**Background**

An equipment maker supplies steelworks, chemical plants and substations, where people walk rounds to read gauges, look for hot joints and smell for leaks. It wants a wheeled inspection robot with a camera mast that does these rounds and returns to its dock. Expected sales are 120 a year.

**Goals**

- Patrol 8 hours on a charge at a mean draw of 170 W, on level ground at 1 m/s or more.
- Take day and thermal pictures in any direction, from straight down to straight up, with the lenses at least 700 mm above the floor. A half turn may take 10 s. Return to a stored aim within 0.5°. The head may turn one way all shift.
- Keep the day picture usable in rain.
- Detect methane at a distance, and sample the air for toxic gas and dust.
- Build cost up to €18,000, and one-off tooling up to €40,000.

**Constraints**

- At most 1,050 mm long, 850 mm wide and 1,150 mm high; turns round in a 1,200 mm aisle.
- At most 100 kg, lifted by four people.
- Gravel, cable covers (90 mm ground clearance) and ramps of 20°, on which it must also park.
- Rain and dust: IP54 for battery and electronics, 0 to 35 °C. Explosive atmospheres are excluded.
- Sees obstacles over at least 200° ahead. Its navigation sensor is shielded from knocks above.
- Stops within 0.5 m of an emergency stop, and restarts only by a manual reset (ISO 13850). Never drives over a drop. When it creeps near people, it stops before a hard part reaches them.
- Charges at the existing dock: 48 V, 10 A, four sprung contacts in a row at 50 mm pitch, 270 mm above the floor, on a nose 70 mm long.

**Design reasoning**

### Loads from the aisle, the ramp and the gravel

I size the drive for the full 100 kg, on 316 mm tyres, with two driven sides:

- Climbing 20°: 100 × 9.81 × sin 20° × 0.158 / 2 = 27 N m a side.
- Braking at 0.2 g down that ramp: 981 × (0.34 + 0.2) × 0.158 / 2 = 42 N m a side.
- Turning on the spot at a friction of 0.8: 785 N × 384 / (2 × 648) × 0.158 m = 37 N m a side, for a wheelbase of 384 mm and a track of 648 mm.

A wheelbase as long as the track would need 62 N m to turn, so the axles stay close together. Worst for one wheel is half the robot's weight, 490 N, with 392 N sideways. Everything mounted has to take a 3 g shock; only the head's load is worked out below, and the battery's and lidar's mounts still need the same sum.

### Choices that set the layout

| Question | Taken | Rejected, and why |
|---|---|---|
| Steering | Skid steering; sweeps a 1,024 mm circle | Steered axle: at 35° lock it sweeps over 2 m |
| Motors | One a side, chained to both wheels | One per wheel: on the ramp about 78% of a side's weight sits on one axle, so two motors must each be nearly as large |
| Camera height | Fixed mast | Lifting mast: the fixed one already exceeds 700 mm |
| Hull | 1.5 mm steel, welded | Aluminium of equal stiffness saves only about 6 kg, and that low down, where weight helps against tipping |
| Upper shell | Folded aluminium | A large moulding would take the tooling budget |

### Getting 43 N m to each pair of wheels

Each side has a 48 V, 400 W servo: 1.27 N m × 40 × 0.85 = 43 N m continuous, against 42 needed, and 120 N m peak. The reducer is rated at 110 N m, 176 peak. At 3,000 rpm the wheels turn at 75 rpm, or 1.24 m/s; the controller limits them to 1.1 m/s, so that an emergency stop stays within 0.5 m.

Straight motor units need about 300 mm a side, 600 mm in a hull that is 509 mm wide inside. Right-angle reducers let the motors lie lengthwise.

Grip limits one wheel to 490 × 0.8 × 0.158 = 62 N m. That pulls its chain with 2.03 kN on a 30.5 mm pitch radius. The farther sprocket overhangs the bearings, so this pull alone puts 2.03 × 87.9 / 39 = 4.6 kN on the inner 6205. With the wheel's weight and side force added at their worst it carries about 6 kN, below its 7.8 kN static rating. The 25 mm axle sees 65 MPa in bending there.

There are no tensioners. The drive slides up 12 mm on four M8 screws behind the side cover, which tightens both chains and takes up 2.8% of wear. The motor brakes hold 0.75 × 40 = 30 N m a side, against 27 for parking.

### A closed hull under a rain cover

The deck seals the hull with a foam gasket. Filtered openings would put dust near the electronics, so a fan stirs the inside air against deck and walls instead. I estimate 11 K above ambient, still to be tested. The shell stands 2 mm off the deck, so water runs out underneath it.

The battery lies on the floor at the front, where it balances mast and head. It is 128 mm high, and its straps stay 31 mm below the electronics tray. Legs and cross beams spread the head's load to the deck's edges: 6 kg × 3 g × 448 mm = 79 N m, or 385 N on each beam's screw row.

### Aiming two cameras all shift

The pan shaft is hollow, with a slip ring below it, so the head never unwinds. Pan and tilt each use a stepper and a 56:1 worm. The 4.1° lead angle locks itself, where a belt would need a brake. Each axis gives 3 N m continuous. On the ramp, the 5.5 kg above the foot, with its centre an assumed 30 mm off the pan axis, asks 0.6 N m; the balanced cameras ask less.

Play is 0.10 mm at a radius of 22.4 mm, or 0.26°. Approaching each aim from one side removes most of it. The methane detector pans but doesn't tilt.

### Seeing, touching and stopping

The lidar sits at the front under a guard plate that clears it by 4 mm. The guard's support hides 116° astern, so reverse is held to 0.1 m/s, with two range sensors.

Four drop sensors, two at each end, look at the floor 0.84 m beyond the nearer axle; stopping takes about 0.42 m with 0.1 s of reaction. Rubber contact edges stand 24 mm or more ahead of anything rigid, and from 0.2 m/s the robot would need about 20 mm if it reacted within 0.05 s. With 0.1 s it would need 30 mm, so it creeps and reverses at 0.1 m/s, which takes 13 mm.

### Pieces, and what 120 a year allows

| Pieces | Material | Process and what it asks |
|---|---|---|
| Tub, walls, lips, drive plates, ribs, ledges | S235 steel, 1.5 to 4 mm | Laser, fold, weld; flat blanks |
| Deck, trays, shell, mast, lidar pedestal | Aluminium 5052 | Laser, fold; open corners for welds |
| Side covers, wedge hoods; light lenses | ASA; PC | Injection moulded; draft, no undercuts |
| Rims | Aluminium A356 | Sand cast, turned; cheap pattern |
| Axles | Stainless 420 | Turned; seal land hardened and ground |
| Axle housings | Aluminium 6061 | Turned; both bearing seats in one chucking |
| Head foot, body, worm carriers, camera faces | Aluminium 6061 | Milled from solid |
| Camera tubes | Aluminium 6063 | Sawn from extrusion; 94 × 92 mm isn't a stock section, so it needs a die |
| Worms; wheels | 42CrMo4; phosphor bronze | Turned; hobbed |
| Charging block; plates | Acetal; copper | Milled; laser-cut |

Only three small parts get moulds. Motors, reducers, chains, bearings, tyres, cameras, lidar, battery and safety relay are bought.

### Cables, assembly and service

No cable runs outside. Leads pass the deck in slit grommets, and the head plugs into three sealed sockets behind the mast door.

The hull is welded and coated, then takes axles, power tray, drives, battery and electronics tray. The deck is built up with lidar, mast and shell, and goes on with ten screws. The head comes last. Chains are set from outside, once that side's wheels and cover are off, but the electronics are reached only by lifting the whole deck. That is the price of a sealed hull.

### Verdicts

| Target | Result |
|---|---|
| Size | Met: 936 × 736 × 1,012 mm, against 1,050 × 850 × 1,150 |
| 1,200 mm aisle | Met as it stands: 1,024 mm, turning about its middle; full-width contact edges with square ends would sweep 2 × √(468² + 368²) = 1,191 mm, which is too tight, so the shape of the new edges must be checked here |
| 100 kg, four lifters | Not shown yet: the estimate is 95 kg, with the 14 kg battery but without cables; the 5 kg left must carry those, the wider contact edges, the flank edges, the further drop sensors, the larger handles and the higher stop button; all to be added up, then weighed. The four upright handles leave 76 × 28 mm for a hand, too tight for gloves at 25 kg each; larger ones are needed |
| 1 m/s | Met in the open: 1.1 m/s; within 1.5 m of anything that isn't on its map it creeps at 0.1 m/s; mapped walls don't count, or every aisle would be driven at that speed |
| 8 h at 170 W | Met when new, with a tenth kept for releasing the brakes: 48 × 40 × 0.9 / 170 = 10.2 h; the 8.1 h left once age has taken a fifth allows nothing for cold cells, so an aged battery has to be tried at 0 °C; a 30 Ah battery would give 7.6 h even when new |
| Ramp and parking | Met by torque; grip, and parking at 100 kg on the weaker brakes, to be tested |
| Ground clearance | Met: 111 mm, against 90 |
| Lens height | Met: 850 mm level, 795 mm looking down, against 700 |
| Directions, half turn | Met for aim: endless pan, tilt ±90°, 6 s of the 10 allowed, at 30°/s; straight down, the robot's own body is in view: does the buyer need the floor there? |
| Aim within 0.5° | Met by the head: 0.26° on each axis, 0.37° together; the robot's own parking error to be tested |
| Picture in rain | Wiper fitted; to be tested |
| Gas and dust | Detector and air module fitted; to be tested |
| View ahead | Met: 244°, against 200° |
| Shield above the sensor | Fitted; strength to be tested |
| Stop within 0.5 m | To be tested: from 1.1 m/s, braking on the level and 0.1 s of reaction take 0.31 + 0.11 = 0.42 m; from the motors' full 1.24 m/s it would be 0.52 m |
| Manual reset | Provided; the only stop button sits 348 mm up at the left rear corner, below the 0.6 to 1.7 m that ISO 13850 recommends, so one has to be placed higher, on the mast; the rest of the standard to be assessed |
| Drops | Missed for a hole before one wheel: the beams run 162 mm off centre, the wheels 324 mm. Each end needs beams across both wheels' paths, in turns too; their number and aim have to be worked out. Full-width steps: 0.84 m seen, 0.42 m needed; to be tested |
| Soft contact | Missed at the wheels, and along the flanks in turns: the edges cover 414 of 736 mm, and the rest is watched by the lidar ahead and the range sensors astern, which aren't safety rated; the edges must reach across all 736 mm, with swept-back ends and the corner handles moved clear of them. The flanks need edges too, within the 850 mm allowed; the shape and mounts of them all have to be worked out |
| IP54, 0 to 35 °C | To be tested |
| Dock | Met: four plates at 50 mm pitch, 270 mm up and 45 mm behind the edge; nose 70 mm |
| Cost and tooling | Not costed: parts, moulds, rim pattern and extrusion die have to be priced before release; folded sheet, sand-cast rims and only three moulded parts serve it |

One more weak spot remains: a fault can drop the brakes at speed. With the centre of mass an estimated 300 mm up, and drawn 8 mm forward by the larger battery, the robot tips at about (192 − 8) / 300 = 0.61 g, or at 0.23 g going down 20°. Brakes of 1 N m would give 80 / 0.158 = 506 N, or 0.54 g at 95 kg and 0.20 g down the ramp. That is too near, as a spring brake may grip harder than its rating. The brakes therefore have 0.75 N m: 60 / 0.158 = 380 N, or 0.41 g on the level and 0.07 g down the ramp, while 0.75 × 40 = 30 N m a side still parks against 27. Normal stops ramp at 0.2 g, and steep ramps are driven at 0.5 m/s. Fault stops, and parking at 100 kg, need testing first.

The model that follows doesn't have the wider contact edges, the larger handles moved clear of them, the flank edges, the higher stop button or the drop beams across the wheels' paths. They hold up its release.

design.py (build123d, millimetres) builds the pieces and their assembly, and ends with product, the parts list, where each made piece names the folder of its shop programs. Its other words: bodies: what moves as one, the first standing still; joins: how the copies of a body hold; joints: a tree, each at 0 in the pose drawn; stops: copies that meet at the end of a range; couples: gears, screws, belts and cables; rolls: how it runs on the floor; cables: drawn only; order: each copy with the way it comes from, and how far; show: about six seconds of the product at work; along: threaded on before the wire is fixed; yearly: how many are made in a year; spec: the ratings, loads, sizes and flows of such a product; drives: what moves each axis; tools: tool points with their payload; unit: two parts of one bought reducer or screw. Part 1 of 6:

FILE: design.py
"""Four-wheeled, skid-steered inspection robot with a lidar and a pan-tilt camera head on a mast.

The front is toward -x and the left side toward -y. Hull, deck and shell pieces share the robot's origin,
on the floor between the wheels; all other pieces have their own.
"""
import functools
import math

from build123d import *


UP, DOWN, FORE, AFT, LEFT, RIGHT = (0, 0, 1), (0, 0, -1), (-1, 0, 0), (1, 0, 0), (0, -1, 0), (0, 1, 0)
ON_TOP, HANGING = (Align.CENTER, Align.CENTER, Align.MIN), (Align.CENTER, Align.CENTER, Align.MAX)
HOME, HALF_TURN, OVER = Location(), Rot(0, 0, 180), Rot(180, 0, 0)


def tan(degrees):
    return math.tan(math.radians(degrees))


def polar(radius, degrees):
    return radius * math.cos(math.radians(degrees)), radius * math.sin(math.radians(degrees))


def at(point, out=UP, along=None):
    """The place at a point whose z runs out and whose x runs along."""
    return Location(Plane(point, x_dir=along, z_dir=out))


def spots(frame, points, z=0):
    return [frame * Pos(x, y, z) for x, y in points]


def within(frames, places):
    return [frame * place for frame in frames for place in places]


def behind(places, depth):
    """The same places seen from the far side of a wall of that depth."""
    return [place * Pos(0, 0, -depth) * OVER for place in places]


def corners(x, y):
    return [(i * x, j * y) for i in (-1, 1) for j in (-1, 1)]


def bolt_circle(diameter, count, start):
    return [polar(diameter / 2, start + k * 360 / count) for k in range(count)]


def across(points):
    """The same points on the robot's other side."""
    return [Vector(p.X, -p.Y, p.Z) for p in map(Vector, points)]


def facet(a, b, c):
    """The plane through three points, with its x from the first to the second."""
    a, b, c = map(Vector, (a, b, c))
    return Plane(a, x_dir=b - a, z_dir=(b - a).cross(c - a))


def meet(*planes):
    """The corner of three planes."""
    a, b, c = (p.z_dir for p in planes)
    d, e, f = (p.z_dir.dot(p.origin) for p in planes)
    return (b.cross(c) * d + c.cross(a) * e + a.cross(b) * f) / a.dot(b.cross(c))


def both_sides(plane):
    """A plane of the left side and its twin on the right, whose x runs the other way."""
    origin, x_dir, z_dir = across([plane.origin, plane.x_dir, plane.z_dir])
    return Location(plane), at(origin, z_dir, -x_dir)


def paired(plane, points, z=0):
    """Places on a plane of the left side, then their mirror images on the right."""
    left, right = both_sides(plane)
    return spots(left, points, z) + spots(right, [(-x, y) for x, y in points], z)


def lining(plane, t):
    """The places of a flat piece behind a wall of the left side, and behind its twin."""
    left, right = both_sides(plane)
    return [left * Pos(0, 0, -SHEET - t), right * Pos(0, 0, -SHEET) * Rot(0, 180, 0)]


def raised(places, z):
    return within(places, [Pos(0, 0, z)])


# ---------------------------------------------------------------- fasteners
CLEAR = {3: 3.4, 4: 4.5, 5: 5.5, 6: 6.6, 8: 9}  # ISO 273 clearance holes
PITCH = {3: 0.5, 4: 0.7, 5: 0.8, 6: 1, 8: 1.25, 12: 1, 16: 1.5, 22: 1.5}
CLINCH_HOLE = {3: 4.2, 4: 5.4, 5: 6.4, 6: 8.7}
CLINCH_BODY = {3: (6.3, 1.5), 4: (7.9, 2), 5: (8.7, 2), 6: (11, 4)}
CLINCH_SHANK, BLIND_BARREL = 0.9, {3: (4.8, 8.5, 6), 5: (7, 10, 7)}  # closed-end clinch nuts: diameter, height, end of the thread
CAP_HEAD = {3: 5.5, 4: 7, 5: 8.5, 6: 10, 8: 13}  # ISO 4762
BUTTON_HEAD = {3: 5.7, 4: 7.6, 5: 9.5, 6: 10.5, 8: 14}  # ISO 7380
SUNK_HEAD = 2.24  # ISO 10642, in diameters
M4_NUT_H = 3.2  # ISO 4032
CAP_SOCKET, LOW_SOCKET = {3: 2.5, 4: 3, 5: 4, 6: 5, 8: 6}, {3: 2, 4: 2.5, 5: 3, 6: 4, 8: 5}
END_WASHER_T, M8_WASHER_T, SEAL_WASHER_T = 5, 1.6, 1.5
DOWEL_GRIP = 0.02  # ISO 2338 pins, pressed into reamed holes
PANEL_HOLE = 22.3  # IEC 60947-5-1 buttons and lamps
SHEET, PLATE, LIGHT_SHEET, MOULD_WALL, DRAFT = 1.5, 4, 2, 2.5, 1
SETTING_HOLE = 4.8  # ISO 273 coarse, for M4 screws whose piece is set before they are tightened

# ---------------------------------------------------------------- seals
GASKET_T, GASKET_GAP, STOP_D = 3, 2, 8  # closed-cell foam, squeezed down to spacers round its screws
FOAM_T, FOAM_GAP, THIN_FOAM_T, THIN_FOAM_GAP = 5, 3.5, 1.5, 1  # closed-cell foam, free and squeezed
PANEL_GASKET_D, PANEL_GASKET_T, PANEL_GASKET_GAP = 32, 1.5, 1.2  # flat rubber round a 22 mm neck, free and squeezed

# ---------------------------------------------------------------- hull
HULL_X, HULL_Y, CORNER_X, END_Y = 406, 256, 344, 207
FLOOR_Z, KNEE_Z, SEAM_Z, DECK_Z = 111, 171, 380, 410
INNER_FLOOR_Z = FLOOR_Z + SHEET
LIP_Z, LIP_TOP, DECK_PLAY, SEAM_GAP, DECK_SEAL_W = 371, DECK_Z - LIGHT_SHEET - FOAM_GAP, 1.5, 1, 9
DECK_SLOT = 10, 5  # under the screw heads; with the play they take up the welded hull's scatter
RIM_SCREW_Z, RIM_SCREW_X, RIM_SCREW_Y = 391, 241, 153
ENDS = [at((-HULL_X, 0, 0), FORE, LEFT), at((HULL_X, 0, 0), AFT, RIGHT)]  # x across, y up, z outward
SIDES = [at((0, -HULL_Y, 0), LEFT, AFT), at((0, HULL_Y, 0), RIGHT, FORE)]
CORNER_MIDDLE = ((HULL_X + CORNER_X) / 2, -(HULL_Y + END_Y) / 2, 0)
REAR_CORNER = Plane(CORNER_MIDDLE, x_dir=(HULL_X - CORNER_X, HULL_Y - END_Y, 0), z_dir=(HULL_Y - END_Y, CORNER_X - HULL_X, 0))
REAR_CORNERS = list(both_sides(REAR_CORNER))
CORNERS = REAR_CORNERS + [HALF_TURN * place for place in REAR_CORNERS]
DECK_OUT = DECK_PLAY + LIGHT_SHEET - SHEET
RIM_SCREWS = within(SIDES, spots(HOME, [(k * RIM_SCREW_X, RIM_SCREW_Z) for k in (-1, 0, 1)], DECK_OUT)) + within(ENDS, spots(HOME, [(k * RIM_SCREW_Y, RIM_SCREW_Z) for k in (-1, 1)], DECK_OUT))
RIM_NUTS = behind(RIM_SCREWS, DECK_OUT + 2 * SHEET)
DECK_SHIM_T = 1.4  # stuck on the lip at each screw, and chosen to fill the play when the deck is first tried on
DECK_SHIMS = behind(RIM_SCREWS, DECK_OUT + SHEET - DECK_SHIM_T)

BUMPER_Z, BUMPER_H, BUMPER_DEEP, BUMPER_HOLES = 193, 44, 62, [(x, 0) for x in (-170, -60, 60, 170)]
BUMPERS = [end * Pos(0, BUMPER_Z) for end in ENDS]
BUMPER_SCREWS = behind(within(BUMPERS, spots(HOME, BUMPER_HOLES)), SHEET)
WEDGE_Y, WEDGE_Z, WEDGE_W, WEDGE_HOLES = 162, 351, 60, [(-24.5, 15), (24.5, 15)]
WEDGE_PROFILE = [(0, 27), (8, 27), (36, 5), (18, -27), (0, -27)]  # out from the wall, up
DROP_L, DROP_W, DROP_H, DROP_EYE, DROP_EYES = 36, 22, 13, 12, (-9, 9)
WEDGES = within(ENDS, spots(HOME, [(-WEDGE_Y, WEDGE_Z), (WEDGE_Y, WEDGE_Z)]))
WEDGE_SCREWS = behind(within(WEDGES, spots(HOME, WEDGE_HOLES)), SHEET)
DROP_AT = at((0, -11, 27), (0, -18, 32), AFT) * Pos(0, 0, -MOULD_WALL)  # behind the middle of the wedge's lower slope
HANDLE_Z, HANDLE_L, HANDLE_W, HANDLE_H, HANDLE_PITCH, HANDLE_FOOT = 232, 114, 18, 36, 94, 6
HANDLES = [corner * Pos(0, HANDLE_Z) for corner in CORNERS]
HANDLE_SCREWS = within(HANDLES, spots(HOME, [(0, -HANDLE_PITCH / 2), (0, HANDLE_PITCH / 2)], HANDLE_FOOT))
HANDLE_NUTS = behind(HANDLE_SCREWS, HANDLE_FOOT + SHEET)
STOP_Z, STOP_TRAVEL = 348, 4
STOP_AT, MAIN_SWITCH_AT = (corner * Pos(0, STOP_Z) for corner in REAR_CORNERS)
BUTTON_Y, BUTTON_DEEP, BUTTON_TRAVEL = 50, 30, 3
RESET_AT, RELEASE_AT = BUTTONS = spots(ENDS[1], [(-BUTTON_Y, STOP_Z), (BUTTON_Y, STOP_Z)])
RANGE_Y, RANGE_Z, RANGE_HEAD, RANGE_NECK, RANGE_DEEP = 150, 280, 6, 14, 30  # two range sensors look astern, where the guard support blanks the lidar
RANGE_HOLES = spots(ENDS[1], [(-RANGE_Y, RANGE_Z), (RANGE_Y, RANGE_Z)])
RANGE_SENSORS = raised(RANGE_HOLES, PANEL_GASKET_GAP)

FENDER_Z, FENDER_X, FENDER_KNEE, FENDER_END, FENDER_W, FENDER_FALL, FENDER_FLANGE, FENDER_T = 336, 113, 299, 346, 112, 48, 28, 3
FENDER_SLOPE = Plane((FENDER_KNEE, FENDER_Z, 0), x_dir=(*polar(1, -FENDER_FALL), 0), z_dir=UP)
FENDER_HOLES = [(135, FENDER_Z - 18), (262, FENDER_Z - 18), tuple(FENDER_SLOPE.from_local_coords((38, -18)))[:2]]
FENDER_SCREWS = within(SIDES, spots(HOME, FENDER_HOLES + [(-x, y) for x, y in FENDER_HOLES], FENDER_T))
FENDER_NUTS = behind(FENDER_SCREWS, FENDER_T + SHEET)

# The charging plates lie behind the safety edge, out of the way of a bump; the dock's sprung nose reaches 45 mm in over the edge.
CHARGE_Z, CHARGE_L, CHARGE_H, CHARGE_T, CHARGE_PITCH, CONTACT_W, CONTACT_H, CONTACT_T, CONTACT_SUNK = 270, 210, 72, 14, 50, 40, 46, 3, 2
CHARGE_WALL, CHARGE_SLOT, TERMINAL_ARM, TERMINAL_T = ENDS[1] * Pos(0, CHARGE_Z), 26, 8.5, 0.8
CHARGE_AT = CHARGE_WALL * Pos(0, 0, GASKET_GAP)
CHARGE_HOLES, CONTACT_SPOTS = corners(75, 29), [(k * CHARGE_PITCH, 0) for k in (-1.5, -0.5, 0.5, 1.5)]
CHARGE_SCREWS = behind(spots(CHARGE_WALL, CHARGE_HOLES), SHEET)
CHARGE_THREADS, CHARGE_THREAD_DEEP = behind(spots(HOME, CHARGE_HOLES), 0), 10  # blind, and each inside the gasket, so that no water follows a screw
CONTACTS = spots(CHARGE_AT, CONTACT_SPOTS, CHARGE_T - CONTACT_SUNK)
CONTACT_SCREWS = raised(CONTACTS, CONTACT_T)
CONTACT_SLEEVE_D, CONTACT_SLEEVE_L, CONTACT_WASHER_T = 7, CHARGE_T - CONTACT_SUNK, 1  # brass, so that no plastic bears the contact's pressure
CONTACT_SLEEVES, CONTACT_WASHERS = behind(CONTACTS, 0), behind(CONTACTS, CONTACT_SLEEVE_L)
CONTACT_LUGS = raised(CONTACT_WASHERS, CONTACT_WASHER_T)
CONTACT_NUTS = raised(CONTACT_LUGS, TERMINAL_T) + raised(CONTACT_LUGS, TERMINAL_T + M4_NUT_H)

# ---------------------------------------------------------------- wheels and drives, in a side's frame
TYRE_D, TYRE_W, TYRE_MID = 316, 84, -8
CHAIN_PITCH, CHAIN_LINKS, CHAIN_ROLLER, CHAIN_FALL = 12.7, 50, 8.51, 30  # ISO 606 08B-1
TEETH, TOOTH_W, SPROCKET_D, SPROCKET_L = 15, 7.2, 66.2, 28
PITCH_R = CHAIN_PITCH / 2 / math.sin(math.pi / TEETH)
CHAIN_RUN, CHAIN_SLACK = (CHAIN_LINKS - TEETH) / 2, 0.5  # the centres are short by the chain's running slack
CHAIN_CENTRES = CHAIN_RUN * CHAIN_PITCH - CHAIN_SLACK
AXLE_X, CHAIN_DROP = polar(CHAIN_CENTRES, CHAIN_FALL)
AXLE_Z = TYRE_D / 2
MOTOR_Z = AXLE_Z + CHAIN_DROP
AXLE_SPOTS = [(-AXLE_X, AXLE_Z), (AXLE_X, AXLE_Z)]
AXLES = within(SIDES, spots(HOME, AXLE_SPOTS))  # front left, rear left, rear right, front right
WHEEL_NAMES = ["front left wheel", "rear left wheel", "rear right wheel", "front right wheel"]
PLATE_BACK = -SHEET - PLATE
RIB_X, RIB_T, RIB_DEEP, RIB_TIP, RIB_KNEE = AXLE_X + 40, 3, 40, 14, AXLE_Z + 44
RIBS = within(SIDES, [at((x, 0, 0), (1, 0, 0), (0, 0, -1)) for x in (-RIB_X - RIB_T, RIB_X)])  # x inward, y up

AXLE_D, BEARING_D, BEARING_W = 25, 52, 15  # 6205
INNER_BEARING_Z, OUTER_BEARING_Z, AXLE_SEAL_Z, SEAL_W = -9, 30, 56, 7
HOUSING_D, HOUSING_FLANGE_D, HOUSING_FLANGE_T, HOUSING_HOLES = 62, 92, 8, bolt_circle(77, 4, 45)
SPIGOT_PLAY, SEAT_GRIP = 0.05, 0.01  # on the radius
HUB_Z, HUB_D, PILOT_D, WHEEL_HOLES = 76, 52, 18, bolt_circle(34, 3, 270)
WHEEL_PIN_D, WHEEL_PIN_L, WHEEL_PIN_SUNK, WHEEL_PIN_SPOT = 8, 16, 9, (0, 17)  # drives the wheel
SEAT_Z = -54  # where the sprockets' seats begin
INNER_CHAIN_Z, OUTER_CHAIN_Z = SEAT_Z + TOOTH_W / 2, SEAT_Z + SPROCKET_L - TOOTH_W / 2
AXLE_KEY_Z, AXLE_KEY = SEAT_Z + SPROCKET_L / 2, (8, 7, 20, 4)  # DIN 6885: width, height, length, depth in the shaft
SHOULDER_Z, SHOULDER_D, AXLE_CLIP_T = OUTER_BEARING_Z + BEARING_W, 46, 2
AXLE_SEAT = BEARING_D / 2 - SEAT_GRIP
HOUSING_PROFILE = [(AXLE_SEAT, -15, 0.5), (HOUSING_D / 2 - SPIGOT_PLAY, -15, 1), (HOUSING_D / 2 - SPIGOT_PLAY, 0), (HOUSING_FLANGE_D / 2, 0, 0.5), (HOUSING_FLANGE_D / 2, HOUSING_FLANGE_T, 0.5), (HOUSING_D / 2, HOUSING_FLANGE_T),
                   (HOUSING_D / 2, AXLE_SEAL_Z, 1), (AXLE_SEAT, AXLE_SEAL_Z, 0.5), (AXLE_SEAT, AXLE_SEAL_Z - SEAL_W), (SHOULDER_D / 2, AXLE_SEAL_Z - SEAL_W), (SHOULDER_D / 2, SHOULDER_Z), (AXLE_SEAT, SHOULDER_Z)]
HOUSING_GROOVE = (55, INNER_BEARING_Z - 2.15, 2.15)  # DIN 472: diameter, from, width
LAND_D, LAND_Z, LAND_LEAD, LAND_END = 35, AXLE_SEAL_Z - SEAL_W, 2, 58  # the seal's land is hardened and ground
LAND_RELIEF_D, LAND_RELIEF_W = 34.4, 1.6  # run-out for the grinding wheel
SLEEVE_L, COLLAR_L, SLEEVE_D = OUTER_BEARING_Z - INNER_BEARING_Z - BEARING_W, INNER_BEARING_Z - SEAT_Z - SPROCKET_L, 32
HOUSING_SCREWS = within(AXLES, spots(HOME, HOUSING_HOLES, HOUSING_FLANGE_T))
HOUSING_NUTS = behind(HOUSING_SCREWS, HOUSING_FLANGE_T - PLATE_BACK)
AXLE_WASHERS, AXLE_END_SCREWS = behind(AXLES, -SEAT_Z), behind(AXLES, END_WASHER_T - SEAT_Z)
AXLE_BEARINGS = within(AXLES, [Pos(0, 0, INNER_BEARING_Z), Pos(0, 0, OUTER_BEARING_Z)])

RIM_D, BEAD_D, WELL_D, RIM_OUT, RIM_IN, RIM_LIP = 220, 202.4, 183, 30, -46, 5  # ETRTO 8 inch bead seat; with one side in the well, a bead passes the flange
RIM_W, BEAD_SEAT_W, WELL_SLOPE_W = 63.5, 10, 7  # 2.50 x 8 rim: between the flanges, the outer bead's seat, its slope into the well
BEAD_TAPER, INNER_SEAT_W = 5, 17  # ETRTO: both seats fall from their flanges toward the well
INNER_TOE_R, OUTER_TOE_R = (BEAD_D / 2 - width * tan(BEAD_TAPER) for width in (INNER_SEAT_W, BEAD_SEAT_W))
BEAD_IN = RIM_IN + RIM_LIP
BEAD_OUT = BEAD_IN + RIM_W
INNER_SEAT, OUTER_SEAT = [(BEAD_D / 2, BEAD_IN), (INNER_TOE_R, BEAD_IN + INNER_SEAT_W)], [(OUTER_TOE_R, BEAD_OUT - BEAD_SEAT_W), (BEAD_D / 2, BEAD_OUT)]
SPOKES, SPOKE_W, SPOKE_BACK, SPOKE_FRONT, GROOVE_W, GROOVE_DEEP, GROOVE_FROM, GROOVE_TO = 5, 42, 10, 26, 20, 7, 38, 90
GROOVE_DRAFT, RUN_OUT_DEEP = 15, 4  # a shallower groove runs on to the rim
RIM_WEB, RECESS_D, CAP_D, CAP_T, CAST_DRAFT = 8, 58, 54, 3, 2
RIM_OUTSIDE = [(RIM_D / 2, RIM_IN, 1), (RIM_D / 2, BEAD_IN, 1), *INNER_SEAT, (WELL_D / 2, -18), (WELL_D / 2, BEAD_OUT - BEAD_SEAT_W - WELL_SLOPE_W),
               *OUTER_SEAT, (RIM_D / 2, BEAD_OUT, 1), (RIM_D / 2, RIM_OUT, 1)]
RIM_INSIDE = [(104, RIM_OUT), (96.5, 24), (96, 17), (87, SPOKE_BACK), (88, -20), (96, -26), (97, RIM_IN)]
VALVE_HOLE, VALVE_AT = 11.5, at((0, -WELL_D / 2, -5), (0, -1, 0))  # TR412, behind a spoke
RIM_HUB = [(PILOT_D / 2, 0), (30, 0), (36, SPOKE_BACK), (PILOT_D / 2, SPOKE_BACK)]
WHEELS = raised(AXLES, HUB_Z)
WHEEL_SCREWS = within(WHEELS, spots(HOME, WHEEL_HOLES, RIM_WEB + CAP_T))

REDUCER_Z, REDUCER_D, REDUCER_L, REDUCER_PILOT, REDUCER_HOLES, REDUCER_RATIO = -70, 80, 110, 60, bolt_circle(70, 4, 45), 40
OUTPUT_D, OUTPUT_SHOULDER, OUTPUT_L, OUTPUT_KEY = 20, 6, 40, (6, 6, 28, 3.5)
OUTPUT_KEY_Z, SPROCKET_END = (OUTPUT_SHOULDER + OUTPUT_L) / 2, SEAT_Z + SPROCKET_L - REDUCER_Z
SERVO_X, SERVO_W, SERVO_L, SERVO_PILOT, SERVO_SHAFT, SERVO_FLANGE, SERVO_HOLES = 70, 60, 140, 50, 14, 7, bolt_circle(70, 4, 45)  # 60 frame
BRACKET_W, BRACKET_HALF, PILOT_PLAY = 90, 66, 0.04
BRACKET_LEG, BRACKET_DROP = 44, 84  # the lower leg stays 19 or more below the chains, whose slack strands sag 6.5 there
SLIDE_T, SLIDE_W, SLIDE_HOLES = 10, 116, corners(48, 22)
SLIDE_UP, SLIDE_DOWN, SLIDE_SLOT, SLIDE_OPENING = 12, 2, 10, 64  # lifting a drive tightens both its chains, until they have worn 2.8 % longer
SLIDE_Z = PLATE_BACK - SLIDE_T
JOURNAL_D, JOURNAL_BEARING_D, JOURNAL_W, JOURNAL_L, JOURNAL_FLOOR = 65, 85, 10, 19, 12  # a 6813 bearing carries the sprocket's outer end
JOURNAL_SEAT = JOURNAL_BEARING_D - 2 * SEAT_GRIP
JOURNAL_PROFILE = [(CLEAR[6] / 2, -3.5), (OUTPUT_D / 2 - 0.01, -3.5, 0.5), (OUTPUT_D / 2 - 0.01, 0), (22, 0), (22, 7), (JOURNAL_D / 2 + 2, 7), (JOURNAL_D / 2 + 2, JOURNAL_L - JOURNAL_W),
                   (JOURNAL_D / 2 + SEAT_GRIP, JOURNAL_L - JOURNAL_W), (JOURNAL_D / 2 + SEAT_GRIP, JOURNAL_L, 0.5), (25, JOURNAL_L, 0.5), (25, JOURNAL_FLOOR), (CLEAR[6] / 2, JOURNAL_FLOOR)]
DRIVES = [side * Pos(0, MOTOR_Z) for side in SIDES]
OUTPUTS = raised(DRIVES, REDUCER_Z)
REDUCERS = [OUTPUTS[0], OUTPUTS[1] * HALF_TURN]  # both motors point to the rear
SERVO_AT = at((SERVO_X, 0, -REDUCER_L), FORE, UP)
SERVOS = [reducer * SERVO_AT for reducer in REDUCERS]
SERVO_SCREWS = behind(within(SERVOS, spots(HOME, SERVO_HOLES)), SERVO_FLANGE)
REDUCER_SCREWS = within(OUTPUTS, spots(HOME, REDUCER_HOLES, PLATE))
JOURNALS, JOURNAL_BEARINGS, OUTPUT_END_SCREWS = (raised(OUTPUTS, SPROCKET_END + z) for z in (0, JOURNAL_L - JOURNAL_W, JOURNAL_FLOOR))
SLIDE_WASHERS = within(DRIVES, spots(HOME, SLIDE_HOLES, -SHEET))  # reached from outside, behind the side cover
SLIDE_SCREWS = raised(SLIDE_WASHERS, M8_WASHER_T)
CHAIN_RUNS = [Pos(0, 0, OUTER_CHAIN_Z) * Rot(0, 0, 180 + CHAIN_FALL), Pos(0, 0, INNER_CHAIN_Z) * Rot(0, 0, -CHAIN_FALL)]
CHAINS = within(DRIVES, CHAIN_RUNS)
SPROCKETS = [axle * place for axle, place in zip(AXLES, 2 * [Pos(0, 0, OUTER_CHAIN_Z) * OVER, Pos(0, 0, INNER_CHAIN_Z)])]
COVER_Z, COVER_W, COVER_CORNER, COVER_H, COVER_LIP, COVER_SEAT = 276, 186, 33, 20, 3, 3
WINDOW_D, COVER_RIB_R, COVER_SEAL_W = 136, 72.5, 7
COVER_HOLES = bolt_circle(168, 4, 0)
COVERS = [side * Pos(0, COVER_Z) for side in SIDES]
COVER_SCREWS = within(COVERS, spots(HOME, COVER_HOLES, COVER_SEAT))

# ---------------------------------------------------------------- battery and electrics
RAIL_L, RAIL_H, RAIL_FOOT, RAIL_TOP, RAIL_NUT_X, RAIL_NUT_Y = 340, 27, 20, 24, 14, 100
BATTERY_X, BATTERY_L, BATTERY_W, BATTERY_H = -206, 256, 320, 128
POWER_X, POWER_SPAN, POWER_W = 186, 228, 350
RAIL_Z = INNER_FLOOR_Z + RAIL_H
RAILS = [Pos(x, 0, INNER_FLOOR_Z) * turn * Pos(span / 2, 0) for x, span in ((BATTERY_X, BATTERY_L + 4), (POWER_X, POWER_SPAN)) for turn in (HOME, HALF_TURN)]
RAIL_HOLES = [(RAIL_NUT_X, -RAIL_NUT_Y), (RAIL_NUT_X, RAIL_NUT_Y)]
RAIL_NUTS = behind(within(RAILS, spots(HOME, RAIL_HOLES, RAIL_H)), SHEET)
STRAP_SCREWS = within(RAILS[:2], spots(HOME, RAIL_HOLES, RAIL_H + SHEET))
POWER_TRAY_SCREWS = within(RAILS[2:], spots(HOME, RAIL_HOLES, RAIL_H + LIGHT_SHEET))
BATTERY_AT = Pos(BATTERY_X, 0, INNER_FLOOR_Z + SHEET)
STRAP_W, PAD_W, BATTERY_STOP_L = 50, 30, 120
STRAP_H = BATTERY_H + SHEET - RAIL_H + FOAM_GAP  # from the rail to the strap's underside
STRAPS = [Pos(BATTERY_X, y, RAIL_Z) for y in (-RAIL_NUT_Y, RAIL_NUT_Y)]
PADS = within(STRAPS, spots(HOME, [(end * (BATTERY_L / 2 - PAD_W / 2 - 4), 0) for end in (-1, 1)], STRAP_H - FOAM_T))
BATTERY_STOPS = [Pos(BATTERY_X, 0, INNER_FLOOR_Z) * turn * Pos(0, BATTERY_W / 2 + 1) * Rot(0, 0, 90) for turn in (HOME, HALF_TURN)]
LEDGE_Z, LEDGE_L, LEDGE_W, TRAY_X, TRAY_L, TRAY_Y, TRAY_LIP = 290, 50, 30, -222, 224, 248, 14
TRAY_HOLES = corners(80, 236)
LEDGES = [Pos(TRAY_X + x, 0, LEDGE_Z) * (HALF_TURN if y > 0 else HOME) for x, y in TRAY_HOLES]
TRAY_AT, POWER_TRAY_AT = Pos(TRAY_X, 0, LEDGE_Z + LIGHT_SHEET), Pos(POWER_X, 0, RAIL_Z + LIGHT_SHEET)
TRAY_SCREWS = spots(TRAY_AT, TRAY_HOLES)
LEDGE_NUTS = behind(TRAY_SCREWS, LIGHT_SHEET + SHEET)
EAR, EAR_T, SOCKET_D, SOCKET_H, SOCKET_PITCH = 14, 2, 12, 6, 17
UNITS = {  # length, width, height, sockets on top, places
    "Servo drive": (130, 80, 34, 8, spots(POWER_TRAY_AT, [(-26, -128), (-26, 128)])),
    "Converter": (110, 76, 32, 6, spots(POWER_TRAY_AT, [(-25, 0)])),
    "Contactor": (56, 72, 52, 5, [POWER_TRAY_AT * Pos(96, -40) * Rot(0, 0, 90)]),
    "Fuse block": (56, 56, 34, 5, [POWER_TRAY_AT * Pos(96, 48) * Rot(0, 0, 90)]),
    "Safety relay": (140, 44, 34, 16, spots(POWER_TRAY_AT, [(-30, -63)])),
    "Precharge module": (46, 50, 22, 2, [POWER_TRAY_AT * Pos(91, -137) * Rot(0, 0, 90)]),
    "Charge diode": (46, 50, 22, 2, [POWER_TRAY_AT * Pos(91, 137) * Rot(0, 0, 90)]),
    "Computer": (170, 126, 54, 6, spots(TRAY_AT, [(0, -158)])),
    "Router": (76, 100, 28, 6, spots(TRAY_AT, [(-53, 165)])),
    "Ethernet switch": (66, 102, 26, 9, spots(TRAY_AT, [(55, 165)])),
    "Inertial unit": (40, 40, 16, 1, spots(TRAY_AT, [(68, 0)])),
}
POWER_UNITS, TRAY_UNITS = list(UNITS)[:7], list(UNITS)[7:]
FAN_W, FAN_T, FAN_FLANGE, FAN_BORE, FAN_HUB, FAN_STRUT, FAN_BLADES, FAN_HOLES = 80, 25, 4, 76.4, 35, 3, 7, corners(35.75, 35.75)  # 80 mm axial fan
FAN_AT = TRAY_AT * at((60, 70, FAN_T), DOWN, LEFT)  # draws the air up past the battery and blows it along the deck and down the walls, which give off its heat
FAN_SCREWS = spots(FAN_AT, FAN_HOLES, FAN_T + LIGHT_SHEET)
FAN_NUTS = behind(FAN_SCREWS, LIGHT_SHEET + FAN_FLANGE)


def unit_holes(name):
    length, width = UNITS[name][:2]
    return corners((length + EAR) / 2, width / 2 - 12) if length > 100 else [(-(length + EAR) / 2, 0), ((length + EAR) / 2, 0)]


def unit_sockets(name):
    length, width, _, count, _ = UNITS[name]
    row = min(count, int(width // SOCKET_PITCH))
    return [(length / 2 - 12 - k // row * SOCKET_PITCH, (k % row - (row - 1) / 2) * SOCKET_PITCH) for k in range(count)]


POWER_UNIT_SCREWS, TRAY_UNIT_SCREWS = ([place for name in names for place in within(UNITS[name][4], spots(HOME, unit_holes(name), EAR_T))] for names in (POWER_UNITS, TRAY_UNITS))
BOARD_T, STANDOFF_H, HEAD_STANDOFF_H = 1.6, 6, 10
CHASSIS_BOARD_L, CHASSIS_BOARD_W, CHASSIS_BOARD_HOLES = 100, 90, corners(45, 40)
CHASSIS_PLUGS = dict(zip(["drop front left", "drop rear left", "computer", "left drive", "left lamp", "left bar", "drop front right", "drop rear right", "battery", "right drive", "right lamp", "right bar"],
                         [(x * 13, y) for y in (-38, 38) for x in (-2.5, -1.5, -0.5, 0.5, 1.5, 2.5)]), supply=(-43, 0), safety=(-43, -16), dock=(-43, 16))
CHASSIS_PLUGS.update(zip(["left range", "probe", "air", "right range"], [(43, y * 14) for y in (-1.5, -0.5, 0.5, 1.5)]))
CHASSIS_BOARD_AT = TRAY_AT * Pos(-40, 10, STANDOFF_H)
CHASSIS_STANDOFFS = spots(CHASSIS_BOARD_AT, CHASSIS_BOARD_HOLES, -STANDOFF_H - LIGHT_SHEET)

# ---------------------------------------------------------------- lidar
PEDESTAL_REAR, PEDESTAL_Y, PEDESTAL_Z, PEDESTAL_FOOT, PEDESTAL_HOLES = -279, 82, 462, 15, corners(31, 90)
PEDESTAL_X = (PEDESTAL_REAR - HULL_X + 2) / 2
PEDESTAL_SCREWS = spots(Pos(PEDESTAL_X, 0, DECK_Z), PEDESTAL_HOLES, LIGHT_SHEET)
PEDESTAL_NUTS = behind(PEDESTAL_SCREWS, 2 * LIGHT_SHEET)  # with closed ends
LIDAR_D, LIDAR_PLATE, LIDAR_PLATE_T, LIDAR_WINDOW_Z, LIDAR_CAP_Z, LIDAR_TOP, LIDAR_HOLES = 98, 110, 5, 29, 98, 104, corners(46, 46)
LIDAR_AT = Pos(-344, 0, PEDESTAL_Z)
LIDAR_SCREWS = spots(LIDAR_AT, LIDAR_HOLES, LIDAR_PLATE_T)
LIDAR_NUTS = behind(LIDAR_SCREWS, LIDAR_PLATE_T + LIGHT_SHEET)
POST_X, POST_L, POST_Y, POST_Z = PEDESTAL_REAR, 60, 104, 493
SUPPORT_T, SUPPORT_FOOT, GUARD_Z, GUARD_T, GUARD_L, GUARD_R, GUARD_POCKET, GUARD_SKIN = 10, 7, 570, 16, 131, 20, 10, 4
GUARD_SLOTS, GUARD_SLOT_PITCH, GUARD_SLOT_W, GUARD_SLOT_DEEP, GUARD_SCREW_Y = 17, 11.5, 4, 4, 60
GUARD_NOTCH_W, GUARD_NOTCH_DEEP, GUARD_THREAD = 11, 6.5, 18
SUPPORT_AT, GUARD_AT = Pos(POST_X, 0, POST_Z), Pos(POST_X + SUPPORT_T, 0, GUARD_Z)
SUPPORT_HOLES, GUARD_HOLES = [(x, side * y) for x, y in ((20, 80), (48, 50)) for side in (-1, 1)], [(-SUPPORT_T / 2, -GUARD_SCREW_Y), (-SUPPORT_T / 2, GUARD_SCREW_Y)]
SUPPORT_SCREWS, GUARD_SCREWS = spots(SUPPORT_AT, SUPPORT_HOLES, SUPPORT_FOOT), spots(GUARD_AT, GUARD_HOLES, GUARD_T - GUARD_NOTCH_DEEP)
POST_SCREWS = [at((POST_X + x, y, DECK_Z - LIGHT_SHEET), DOWN) for x in (16, 48) for y in (-88, 88)]
TIE_SCREWS = [at((POST_X + LIGHT_SHEET, y, 446), AFT) for y in (-62, 62)]  # make one stiff box of post and pedestal
TIE_NUTS = behind(TIE_SCREWS, 2 * LIGHT_SHEET)
POST_NUTS = behind(SUPPORT_SCREWS, SUPPORT_FOOT + LIGHT_SHEET) + behind(POST_SCREWS, 2 * LIGHT_SHEET)

# ---------------------------------------------------------------- shell and mast
BASE_T, BASE_W = 3, 22
SHELL_GAP, SHELL_SPACER_D = 2, 12  # rain runs out under the shell all round, and air comes in to cool the deck and leave by the vents
SHELL_Z, SHELL_X, NOTCH_Y = DECK_Z + SHELL_GAP, -276, POST_Y + 2
ROOF_RISE, FLANK_LEAN, NOSE_LEAN, TAIL_LEAN, SHOULDER_X = 10, 24, 45, 32, 278
NOSE_KNEE, FLANK_KNEE, TAIL_KNEE = Vector(SHELL_X, -HULL_Y, 431), Vector(CORNER_X, -HULL_Y, 465), Vector(HULL_X, -END_Y, 467)
ROOF = Plane((0, 0, 529), x_dir=(1, 0, tan(ROOF_RISE)), z_dir=(-tan(ROOF_RISE), 0, 1))
FLANK = facet(NOSE_KNEE, FLANK_KNEE, FLANK_KNEE + (0, tan(FLANK_LEAN), 1))
NOSE = Plane(NOSE_KNEE, z_dir=(-1, 0, tan(NOSE_LEAN)))
TAIL = Plane(TAIL_KNEE, x_dir=RIGHT, z_dir=(1, 0, tan(TAIL_LEAN)))
NOSE_TOP, SHOULDER = meet(ROOF, FLANK, NOSE), meet(ROOF, FLANK, Plane.YZ.offset(SHOULDER_X))
TAIL_TOP = meet(ROOF, facet(FLANK_KNEE, TAIL_KNEE, SHOULDER), TAIL)
SLASHES, SLASH_X, SLASH_PITCH, SLASH_W, SLASH_LEAN, SLASH_FIRST, SLASH_LAST = 10, 62, 36.5, 11.5, 49, 22, 46
SLASH_FOOT = 6  # the vents and the pane keep clear of the folds
PANE_OUTLINE = [(434, SLASH_FOOT), (608, SLASH_FOOT), (589, 53), (479, 46)]
FLANK_PORTS = [(420, 76), (474, 83), (535, 91), (452, 66), (478, 58), (424, 54), (518, 61), (563, 64)]
ROOF_PORT, PORT_D = (35, -40), 3.5
FILTER_T, PANE_T = 3, 1.5
FLAT_ANTENNA, FLAT_ANTENNAS = (80, 20, 2), behind(paired(FLANK, [(540, 28)]), SHEET + PANE_T)
SHELL_SCREWS = [at((x, side * y, DECK_Z - LIGHT_SHEET), DOWN) for x, y in ((-264, 130), (-200, 243), (50, 243), (300, 243), (393, 120)) for side in (-1, 1)]
SHELL_NUTS = behind(SHELL_SCREWS, LIGHT_SHEET + SHELL_Z - DECK_Z + BASE_T)
REAR_RAIL_Z, REAR_RAIL_H, REAR_RAIL_X, STAY_Y = 436, 23, 444, 100
REAR_RAIL = [(228, HULL_Y + PLATE), (256, HULL_Y + PLATE), (256, 282), (360, 282), (REAR_RAIL_X, 213)]
STAYS = [at((HULL_X, side * STAY_Y + PLATE / 2, REAR_RAIL_Z - REAR_RAIL_H), LEFT, AFT) for side in (-1, 1)]
LAMP_D, LAMP_BASE, ANTENNA_D, ANTENNA_L, PROBE_D, PROBE_H = 54, 13, 12, 80, 32, 26
LAMPS, ANTENNAS = (spots(Location(ROOF), [(x, -y), (x, y)]) for x, y in ((238, 167), (268, 190)))
PROBE_AT = Location(TAIL) * Pos(END_Y - 150, 30)

PAN_X, MAST_Z, MAST_Y, MAST_FOOT_X, MAST_FRONT_X, MAST_REAR_X, MAST_CREASE, MAST_HEEL_X, MAST_FLANGE = 184, 753, 90, 50, 127, 233, (236, 136), 328, 24
MAST_TOE, MAST_HIP = (meet(ROOF, Plane.YZ.offset(x), Plane.XZ.offset(y)) for x, y in ((MAST_FOOT_X, MAST_Y), MAST_CREASE))
MAST_BROW, MAST_NAPE = Vector(MAST_FRONT_X, -MAST_Y, MAST_Z), Vector(MAST_REAR_X, -MAST_Y, MAST_Z)
CHEEK, MAST_SIDE = facet(MAST_TOE, MAST_HIP, MAST_BROW), Plane(MAST_BROW, x_dir=AFT, z_dir=Vector(AFT).cross(MAST_BROW - MAST_HIP))
MAST_HEEL = meet(ROOF, MAST_SIDE, Plane.YZ.offset(MAST_HEEL_X))
MAST_FACE = Plane((MAST_TOE.X, 0, MAST_TOE.Z), x_dir=LEFT, z_dir=Vector(LEFT).cross(MAST_BROW - MAST_TOE))
MAST_BACK = Plane((MAST_HEEL.X, 0, MAST_HEEL.Z), x_dir=RIGHT, z_dir=Vector(RIGHT).cross(MAST_NAPE - MAST_HEEL))
DOOR_T, DOOR_H, DOOR_FOOT_Y = 3, (MAST_NAPE - Vector(MAST_HEEL.X, -MAST_Y, MAST_HEEL.Z)).length, -MAST_HEEL.Y
DOOR_HOLES = [(side * (DOOR_FOOT_Y + (MAST_Y - DOOR_FOOT_Y) * v / DOOR_H - 15), v) for side in (-1, 1) for v in (30, 160)]
DOOR_SCREWS = spots(Location(MAST_BACK), DOOR_HOLES, DOOR_T)
DOOR_NUTS = behind(DOOR_SCREWS, DOOR_T + SHEET)
BAR_VENTS, BAR_VENT_FOOT, BAR_VENT_PITCH, BAR_VENT_W, BAR_VENT_MARGIN = 3, 50, 31, 11.5, 12
GRILLE_UP, GRILLE_RINGS, GRILLE_PITCH, GRILLE_HOLE, SPEAKER_HOLES = 168, 5, 7, 3.4, corners(50, 35)
SPEAKER_AT = Location(MAST_FACE) * Pos(0, GRILLE_UP)
SPEAKER_SCREWS = spots(SPEAKER_AT, SPEAKER_HOLES)
AIR_HOOD_Y, AIR_HOOD_FOOT, AIR_HOOD_TOP, AIR_HOOD_H, AIR_HOOD_FLANGE, AIR_HOOD_R = 71, 13, 114, 20, 16, 5
AIR_HOOD_SCREWS = spots(Location(MAST_FACE), [(x, y) for x in (-81, 81) for y in (20, 122)], SHEET)
AIR_HOOD_NUTS = behind(AIR_HOOD_SCREWS, 2 * SHEET)
AIR_AT, AIR_HOLES, AIR_PORTS = Location(MAST_FACE) * Pos(0, 66), [(-48, 0), (48, 0)], [(-20, 0), (20, 0)]
AIR_SCREWS = spots(AIR_AT, AIR_HOLES)
LENS_SPOT, LENS_TURN, LENS_SPAN, LENS_R, LENS_H = (102, -91), -61, 108, 34, 18
LENS_HOLES = [(-LENS_SPAN / 2 - 8, 0), (LENS_SPAN / 2 + 8, 0)]
LENSES = [side * Pos(hand * LENS_SPOT[0], LENS_SPOT[1]) * Rot(0, 0, hand * LENS_TURN) for side, hand in zip(both_sides(MAST_SIDE), (1, -1))]
LENS_SCREWS = behind(within(LENSES, spots(HOME, LENS_HOLES)), SHEET)
LEG_T, LEG_Y, LEG_FOOT_L, LEG_FOOT_W, TOP_PLATE_L, TOP_PLATE_T, MAST_BORE = 3, 72, 170, 30, 94, 8, 50
TOP_PLATE_Z = MAST_Z - SHEET - TOP_PLATE_T
LEGS, LEG_HOLES = [Pos(PAN_X, 0, DECK_Z) * turn for turn in (HOME, HALF_TURN)], [(x, 19 - LEG_Y) for x in (-68, 68)]
BEAM_Y, BEAM_H, BEAM_END_H, BEAM_FOOT = 228, 40, 22, 28
BEAM_HOLES = [(LEG_FOOT_L / 2 + 18, side * (BEAM_Y - 14)) for side in (-1, 1)]
LEG_NUTS = within(LEGS, spots(HOME, LEG_HOLES, LEG_T)) + within(LEGS, spots(HOME, BEAM_HOLES, LEG_T))
LEG_SCREWS = behind(LEG_NUTS, LEG_T + LIGHT_SHEET)
GROMMET_HOLE, GROMMET_WAYS, GROMMET_BARB, SMALL_PANEL_HOLE = 40, bolt_circle(16, 6, 0), 0.7, 16.3
DECK_GROMMET, WALL_GROMMET, LID_GROMMET = (GROMMET_HOLE, 6, LIGHT_SHEET, 48, 2.2), (10, 4, SHEET, 14, 2), (12, 4, 3, 16, 2)  # hole, bore, panel, flange and its thickness
GROMMETS = [Pos(x, y, DECK_Z) for x, y in ((PAN_X - 28, 0), (PAN_X + 28, 0), (PEDESTAL_X + 20, 0))]
DECK_FITTINGS, DECK_SOCKET_ENDS = spots(HOME, [(PAN_X + 68, y) for y in (28, 0, -28)] + [(40, 0)], DECK_Z), (-20, 16)
POWER_SOCKET_AT, *DATA_SOCKETS, BREATHER_AT = DECK_FITTINGS

# ---------------------------------------------------------------- head, from the foot's underside on the pan axis
HEAD = Pos(PAN_X, 0, MAST_Z)
FOOT_W, FOOT_R, FOOT_FLANGE_W, FOOT_FLANGE_T, FOOT_H, FOOT_HOLES = 94, 12, 132, 8, 35, corners(38.5, 57.5)
FOOT_CHAMFER = 1.5
FOOT_PIN_D, FOOT_PIN_L, FOOT_PIN_AT, FOOT_PIN_ROOM = 5, 16, Pos(38, 0), (5.5, 8)  # the head seats only the right way round
FOOT_RECESS, FOOT_FLOOR, FOOT_ROOM_D, PAN_SEAL_D, PAN_FLANGE_D, PAN_PILOT_D, PAN_HOLES = 5, 12, 46, 62, 54, 24, bolt_circle(36, 4, 45)
SHAFT_D, SHAFT_BORE, THIN_D, THIN_W, HEAD_KEY = 20, 12, 32, 7, (4, 4, 10, 2.5)  # 6804 bearings
BODY_FRONT, BODY_REAR, BODY_Y, BODY_Z, BODY_TOP, BODY_R, BODY_CHAMFER = -53, 111, 54, 44, 155, 6, 5.5
BODY_WALL, BODY_FLOOR, BODY_INNER_R, LID_T, LID_RIM, TILT_Z = 4, 50, 10, 3, 1.5, 105
NECK_D, COLLAR_D, NECK_HOLES, LOW_BEARING_Z = 40, 58, bolt_circle(49, 3, 30), 18
MODULE, WHEEL_TEETH, WORM_D, WHEEL_W, WHEEL_HUB, WHEEL_HUB_D, BACKLASH, WORM_L = 0.8, 56, 11.2, 8, 8, 28, 0.04, 20
WORM_LEAD, WORM_CENTRES, WORM_H = math.pi * MODULE, (MODULE * WHEEL_TEETH + WORM_D) / 2, 22
LEAD_ANGLE = math.degrees(math.atan(MODULE / WORM_D))
WHEEL_FOOT = WORM_H - WHEEL_W / 2 - WHEEL_HUB
HIGH_BEARING_Z, WHEEL_TOP = BODY_FLOOR + WHEEL_FOOT - THIN_W, WORM_H + WHEEL_W / 2
SHAFT_GROOVE_D, SHAFT_GROOVE_W, SHAFT_CLIP_T = 19, 1.3, 1.2  # DIN 471
NECK_GROOVE = (33.7, LOW_BEARING_Z - 1.3, 1.3)  # DIN 472
PAN_SHOULDER_D = 22.4  # passes inside the lugs of the neck's circlip
PAN_SHAFT_PROFILE = [(SHAFT_BORE / 2, 0.5, 0.5), (PAN_FLANGE_D / 2, 0.5, 0.5), (PAN_FLANGE_D / 2, FOOT_RECESS), (PAN_PILOT_D / 2 - 0.03, FOOT_RECESS), (PAN_PILOT_D / 2 - 0.03, FOOT_FLOOR),
                     (PAN_SHOULDER_D / 2, FOOT_FLOOR + 2), (PAN_SHOULDER_D / 2, LOW_BEARING_Z, 0.2), (SHAFT_D / 2, LOW_BEARING_Z), (SHAFT_D / 2, BODY_FLOOR + WHEEL_TOP + 3.5, 0.5), (SHAFT_BORE / 2, BODY_FLOOR + WHEEL_TOP + 3.5, 0.5)]
THIN_SEAT = THIN_D / 2 - SEAT_GRIP

NECK_PROFILE = [(THIN_SEAT, 14, 0.5), (NECK_D / 2 - 0.03, 14, 1), (NECK_D / 2 - 0.03, FOOT_H + 1), (COLLAR_D / 2, FOOT_H + 1, 0.5), (COLLAR_D / 2, BODY_Z), (NECK_D / 2 - 0.03, BODY_Z),
                (NECK_D / 2 - 0.03, HIGH_BEARING_Z + THIN_W + 2, 0.5), (14.75, HIGH_BEARING_Z + THIN_W + 2), (14.75, HIGH_BEARING_Z + THIN_W), (THIN_SEAT, HIGH_BEARING_Z + THIN_W)]
PAN_SLEEVE_L, PAN_SLEEVE_D = HIGH_BEARING_Z - LOW_BEARING_Z - THIN_W, 23.5
WHEEL_PROFILE = [(SHAFT_D / 2 + 0.01, -WHEEL_W / 2 - WHEEL_HUB, 0.3), (11.75, -WHEEL_W / 2 - WHEEL_HUB), (11.75, -10.5), (WHEEL_HUB_D / 2, -10.5, 0.5), (WHEEL_HUB_D / 2, -WHEEL_W / 2),
                 (MODULE * (WHEEL_TEETH / 2 + 1), -WHEEL_W / 2), (MODULE * (WHEEL_TEETH / 2 + 1), WHEEL_W / 2), (SHAFT_D / 2 + 0.01, WHEEL_W / 2, 0.3)]
MAGNET_R = 17.5
MAGNET_AT = Pos(0, -MAGNET_R, WHEEL_W / 2)  # meets its switch with the cameras looking straight down, so the search for home always runs one way
STOP_PIN_D, STOP_PIN_L, WHEEL_STOP_R, SHIELD_STOP_R, TILT_STOP = 4, 12, 18, 20, 95  # a pin in the wheel runs between two in the right shield
STOP_PIN_ANGLE = math.degrees(math.acos((WHEEL_STOP_R**2 + SHIELD_STOP_R**2 - STOP_PIN_D**2) / (2 * WHEEL_STOP_R * SHIELD_STOP_R)))
WHEEL_STOP_AT = Pos(-WHEEL_STOP_R, 0, -WHEEL_W / 2) * OVER
WORM_JOURNAL, WORM_BEARING_D, WORM_BEARING_W, LUG_X, LUG_T, LUG_W, LUG_H = 6, 13, 5, 17, 8, 20, 37  # 686 bearings
WORM_SHIM_BORE, WORM_SHIM_T = 10, 0.5  # between the cap and the outer ring, chosen with a dial gauge to leave the worm 0 to 0.02 of end float
WORM_TAIL = -LUG_X - LUG_T
WORM_SHOULDER = WORM_TAIL + WORM_SHIM_T + WORM_BEARING_W
WORM_PROFILE = [(0, WORM_TAIL), (WORM_JOURNAL / 2, WORM_TAIL, 0.3), (WORM_JOURNAL / 2, WORM_SHOULDER), (4, WORM_SHOULDER), (4, -WORM_L / 2), (WORM_D / 2 + MODULE, -WORM_L / 2, 1.8), (WORM_D / 2 + MODULE, WORM_L / 2, 1.8), (4, WORM_L / 2), (4, 19),
                (WORM_JOURNAL / 2, 19), (WORM_JOURNAL / 2, 36.5, 0.3), (2 * tan(30), 36.5), (0, 34.5)]
STEPPER_X, STEPPER_W, STEPPER_L, STEPPER_PILOT, STEPPER_HOLES, STEPPER_PLATE = 62, 42.3, 34, 22, corners(15.5, 15.5), 4  # NEMA 17
CARRIER_FRONT, CARRIER_W, CARRIER_BASE, CARRIER_RELIEF, CAP_HOLE_Z = -38, 24, 7, 25, 11.5
CARRIER_CLEAR, CARRIER_TAPPED = [(-33, 6.5), (52, 7)], [(-33, -5.5), (52, -6)]  # screwed from inside on the floor, from outside on the wall; wide holes let the mesh be set
GEARS = [Pos(0, 0, BODY_FLOOR), at((0, BODY_Y - BODY_WALL, TILT_Z), LEFT, AFT)]  # pan and tilt: z along the wheel's axis, from the wall that carries the worm
CARRIERS = [gear * Pos(0, WORM_CENTRES) for gear in GEARS]
WORM_AXIS = at((0, 0, WORM_H), AFT, DOWN)
STEPPER_AT = at((STEPPER_X, 0, WORM_H), FORE, UP)
WORM_CAP_AT = at((WORM_TAIL, 0, WORM_H), FORE, UP)
WORM_CAP_HOLES = [(-CAP_HOLE_Z, 0), (CAP_HOLE_Z, 0)]
WORMS, STEPPERS, WORM_CAPS = (within([HEAD], within(CARRIERS, [place])) for place in (WORM_AXIS, STEPPER_AT, WORM_CAP_AT))
WORM_BEARINGS, WORM_SHIMS = within(WORMS, [Pos(0, 0, 19), Pos(0, 0, WORM_TAIL + WORM_SHIM_T)]), raised(WORMS, WORM_TAIL)
WORM_WHEELS = [HEAD * gear * Pos(0, 0, WORM_H) for gear in GEARS]
STEPPER_SCREWS = within(STEPPERS, spots(HOME, STEPPER_HOLES, STEPPER_PLATE))
WORM_CAP_SCREWS = within(WORM_CAPS, spots(HOME, WORM_CAP_HOLES, LIGHT_SHEET))
PAN_CARRIER_SCREWS = spots(CARRIERS[0], CARRIER_CLEAR, CARRIER_BASE)
TILT_CARRIER_SCREWS = behind(spots(CARRIERS[1], CARRIER_TAPPED), BODY_WALL)
HOME_X = 54
HOME_SWITCHES = [gear * Pos(HOME_X, 0) for gear in GEARS]
HOME_SCREWS = behind(HOME_SWITCHES[:1], BODY_FLOOR - BODY_Z) + behind(HOME_SWITCHES[1:], BODY_WALL)
TILT_SIDES = [at((0, -BODY_Y, TILT_Z), LEFT, AFT), at((0, BODY_Y, TILT_Z), RIGHT, FORE)]
SHIELD_D, SHIELD_FLANGE_D, SHIELD_T, SHIELD_HOLES, TILT_SEAL_D, TILT_SHAFT_Y = 48, 66, 4.5, [polar(28.5, angle) for angle in (45, 135, 235, 305)], 40, 80  # the holes match one way only
SHIELD_IN, SHIELD_BORE = -BODY_WALL - WHEEL_FOOT, 29.5
SHIELD_STOPS = behind(spots(HOME, [polar(SHIELD_STOP_R, side * (TILT_STOP + STOP_PIN_ANGLE)) for side in (-1, 1)]), -SHIELD_IN)
SHIELD_PROFILE = [(THIN_SEAT, SHIELD_IN, 0.5), (SHIELD_D / 2 - 0.03, SHIELD_IN, 0.5), (SHIELD_D / 2 - 0.03, 0), (SHIELD_FLANGE_D / 2, 0), (SHIELD_FLANGE_D / 2, SHIELD_T, 0.5), (TILT_SEAL_D / 2, SHIELD_T, 0.5),
                  (TILT_SEAL_D / 2, -3), (SHIELD_BORE / 2, -3), (SHIELD_BORE / 2, SHIELD_IN + THIN_W + 0.1), (THIN_SEAT, SHIELD_IN + THIN_W + 0.1)]
SHIELD_SCREWS = within(TILT_SIDES, spots(HOME, SHIELD_HOLES, SHIELD_T))
TILT_AT = at((0, 0, TILT_Z), LEFT, AFT)
TILT_WHEEL_Z = WORM_H - BODY_Y + BODY_WALL
TILT_GROOVES = [TILT_WHEEL_Z + WHEEL_W / 2, BODY_Y + SHIELD_IN - SHAFT_GROOVE_W]
TILT_KEYS = [TILT_WHEEL_Z - WHEEL_HUB / 2, 11 - TILT_SHAFT_Y, TILT_SHAFT_Y - 11]
PAN_KEY_Z = BODY_FLOOR + WORM_H - WHEEL_HUB / 2
NECK_SCREWS = spots(HOME, NECK_HOLES, BODY_FLOOR)
PAN_SCREWS = behind(spots(HOME, PAN_HOLES), -0.5)
SLIP_RING_HOLES, SLIP_RING_FLANGE = [(-18, 0), (18, 0)], 2.5
SLIP_RING_AT = at((0, 0, 0.5), DOWN, AFT)
LID_HOLES = [((BODY_FRONT + BODY_REAR) / 2 + x, y) for x, y in corners((BODY_REAR - BODY_FRONT) / 2 - 4.7, BODY_Y - 4.7)]
HEAD_BOARD_L, HEAD_BOARD_W, HEAD_BOARD_HOLES = 64, 92, corners(28, 42)
HEAD_PLUGS = {"slip ring": (25, -18), "day camera": (25, 6), "thermal camera": (25, 25), "pan motor": (-25, -22), "tilt motor": (-25, 22), "pan home": (-25, -7), "tilt home": (-25, 7), "detector": (0, 39)}
HEAD_BOARD_AT = at((64, BODY_WALL + HEAD_STANDOFF_H - BODY_Y, 103), RIGHT, FORE)
HEAD_STANDOFFS = spots(HEAD_BOARD_AT, HEAD_BOARD_HOLES, -HEAD_STANDOFF_H)
STANDOFF_SCREWS = behind(HEAD_STANDOFFS, BODY_WALL)  # from outside

CAMERA_Y, TUBE_L, TUBE_W, TUBE_H, TUBE_R, TUBE_WALL = 111, 118, 94, 92, 10, 4
FACE_T, BACK_T, PLUG_L, PLUG_PLAY, PLUG_WALL, PLUG_BOSS, END_SCREW_X = 4, 8, 10, 0.2, 2.5, 7, 53
TUBE_END = TUBE_L / 2 - THIN_FOAM_GAP
OPTIC_Z, OPTIC_HOLE, PANE_D, PANE_SEAT, BEZEL_D, BEZEL_BORE = -8, 46, 51, 2, 54, 38
SPOT_LAMPS, SPOT_LAMP_D, LIGHT_SENSOR_SPOT, WIPER_SPOT, WIPER_D, THERMAL_PORTS = [(-18, 32), (18, 32)], 16, (-35, -25), (33, -23), 12, [(-6.5, 31), (6.5, 31)]
MODULE_W, MODULE_L, CAMERA_RAIL_W, CAMERA_RAIL_L, CAMERA_RAIL_HOLE = 50, 86, 20, 70, 22
CAMERA_RAIL_H = TUBE_H / 2 - TUBE_WALL + OPTIC_Z - MODULE_W / 2
SHADE_L, SHADE_GAP, SHADE_IN, SHADE_OUT, SHADE_DROP, SHADE_R = 146, 3, 49, 55, 29, 12
TILT_HUB_HOLES = bolt_circle(45, 4, 45)
TILT_FLANGE_D, TILT_FLANGE_T, TILT_SPIGOT_D, TILT_HUB_L = 56, 5, 32, 21
TILT_NOSE_D, TILT_NOSE_L = 28, 9  # the lip seal runs on the hub's nose, so that bore and keyway open on its dry side
TILT_HUB_PROFILE = [(SHAFT_D / 2 + 0.01, -TILT_NOSE_L, 0.5), (TILT_NOSE_D / 2, -TILT_NOSE_L, 1), (TILT_NOSE_D / 2, 0), (TILT_FLANGE_D / 2, 0, 0.5), (TILT_FLANGE_D / 2, TILT_FLANGE_T),
                    (TILT_SPIGOT_D / 2 - 0.03, TILT_FLANGE_T), (TILT_SPIGOT_D / 2 - 0.03, TILT_HUB_L, 0.5), (SHAFT_D / 2 + 0.01, TILT_HUB_L, 0.5)]
TUBES = [HEAD * Pos(0, -CAMERA_Y, TILT_Z), HEAD * Pos(0, CAMERA_Y, TILT_Z) * HALF_TURN]  # day camera, thermal camera
CAMERAS = [HEAD * Pos(0, side * CAMERA_Y, TILT_Z) for side in (-1, 1)]
FACES = [camera * at((-TUBE_L / 2, 0, 0), FORE, LEFT) for camera in CAMERAS]
BACKS = [camera * at((TUBE_L / 2, 0, 0), AFT, RIGHT) for camera in CAMERAS]
TILT_HUB_AT = at((0, TUBE_W / 2 + TILT_FLANGE_T, 0), LEFT, AFT)
TILT_HUBS = [TUBES[0] * TILT_HUB_AT, TUBES[1] * TILT_HUB_AT * HALF_TURN]
TILT_HUB_SCREWS = behind(within(TILT_HUBS, spots(HOME, TILT_HUB_HOLES)), 0)
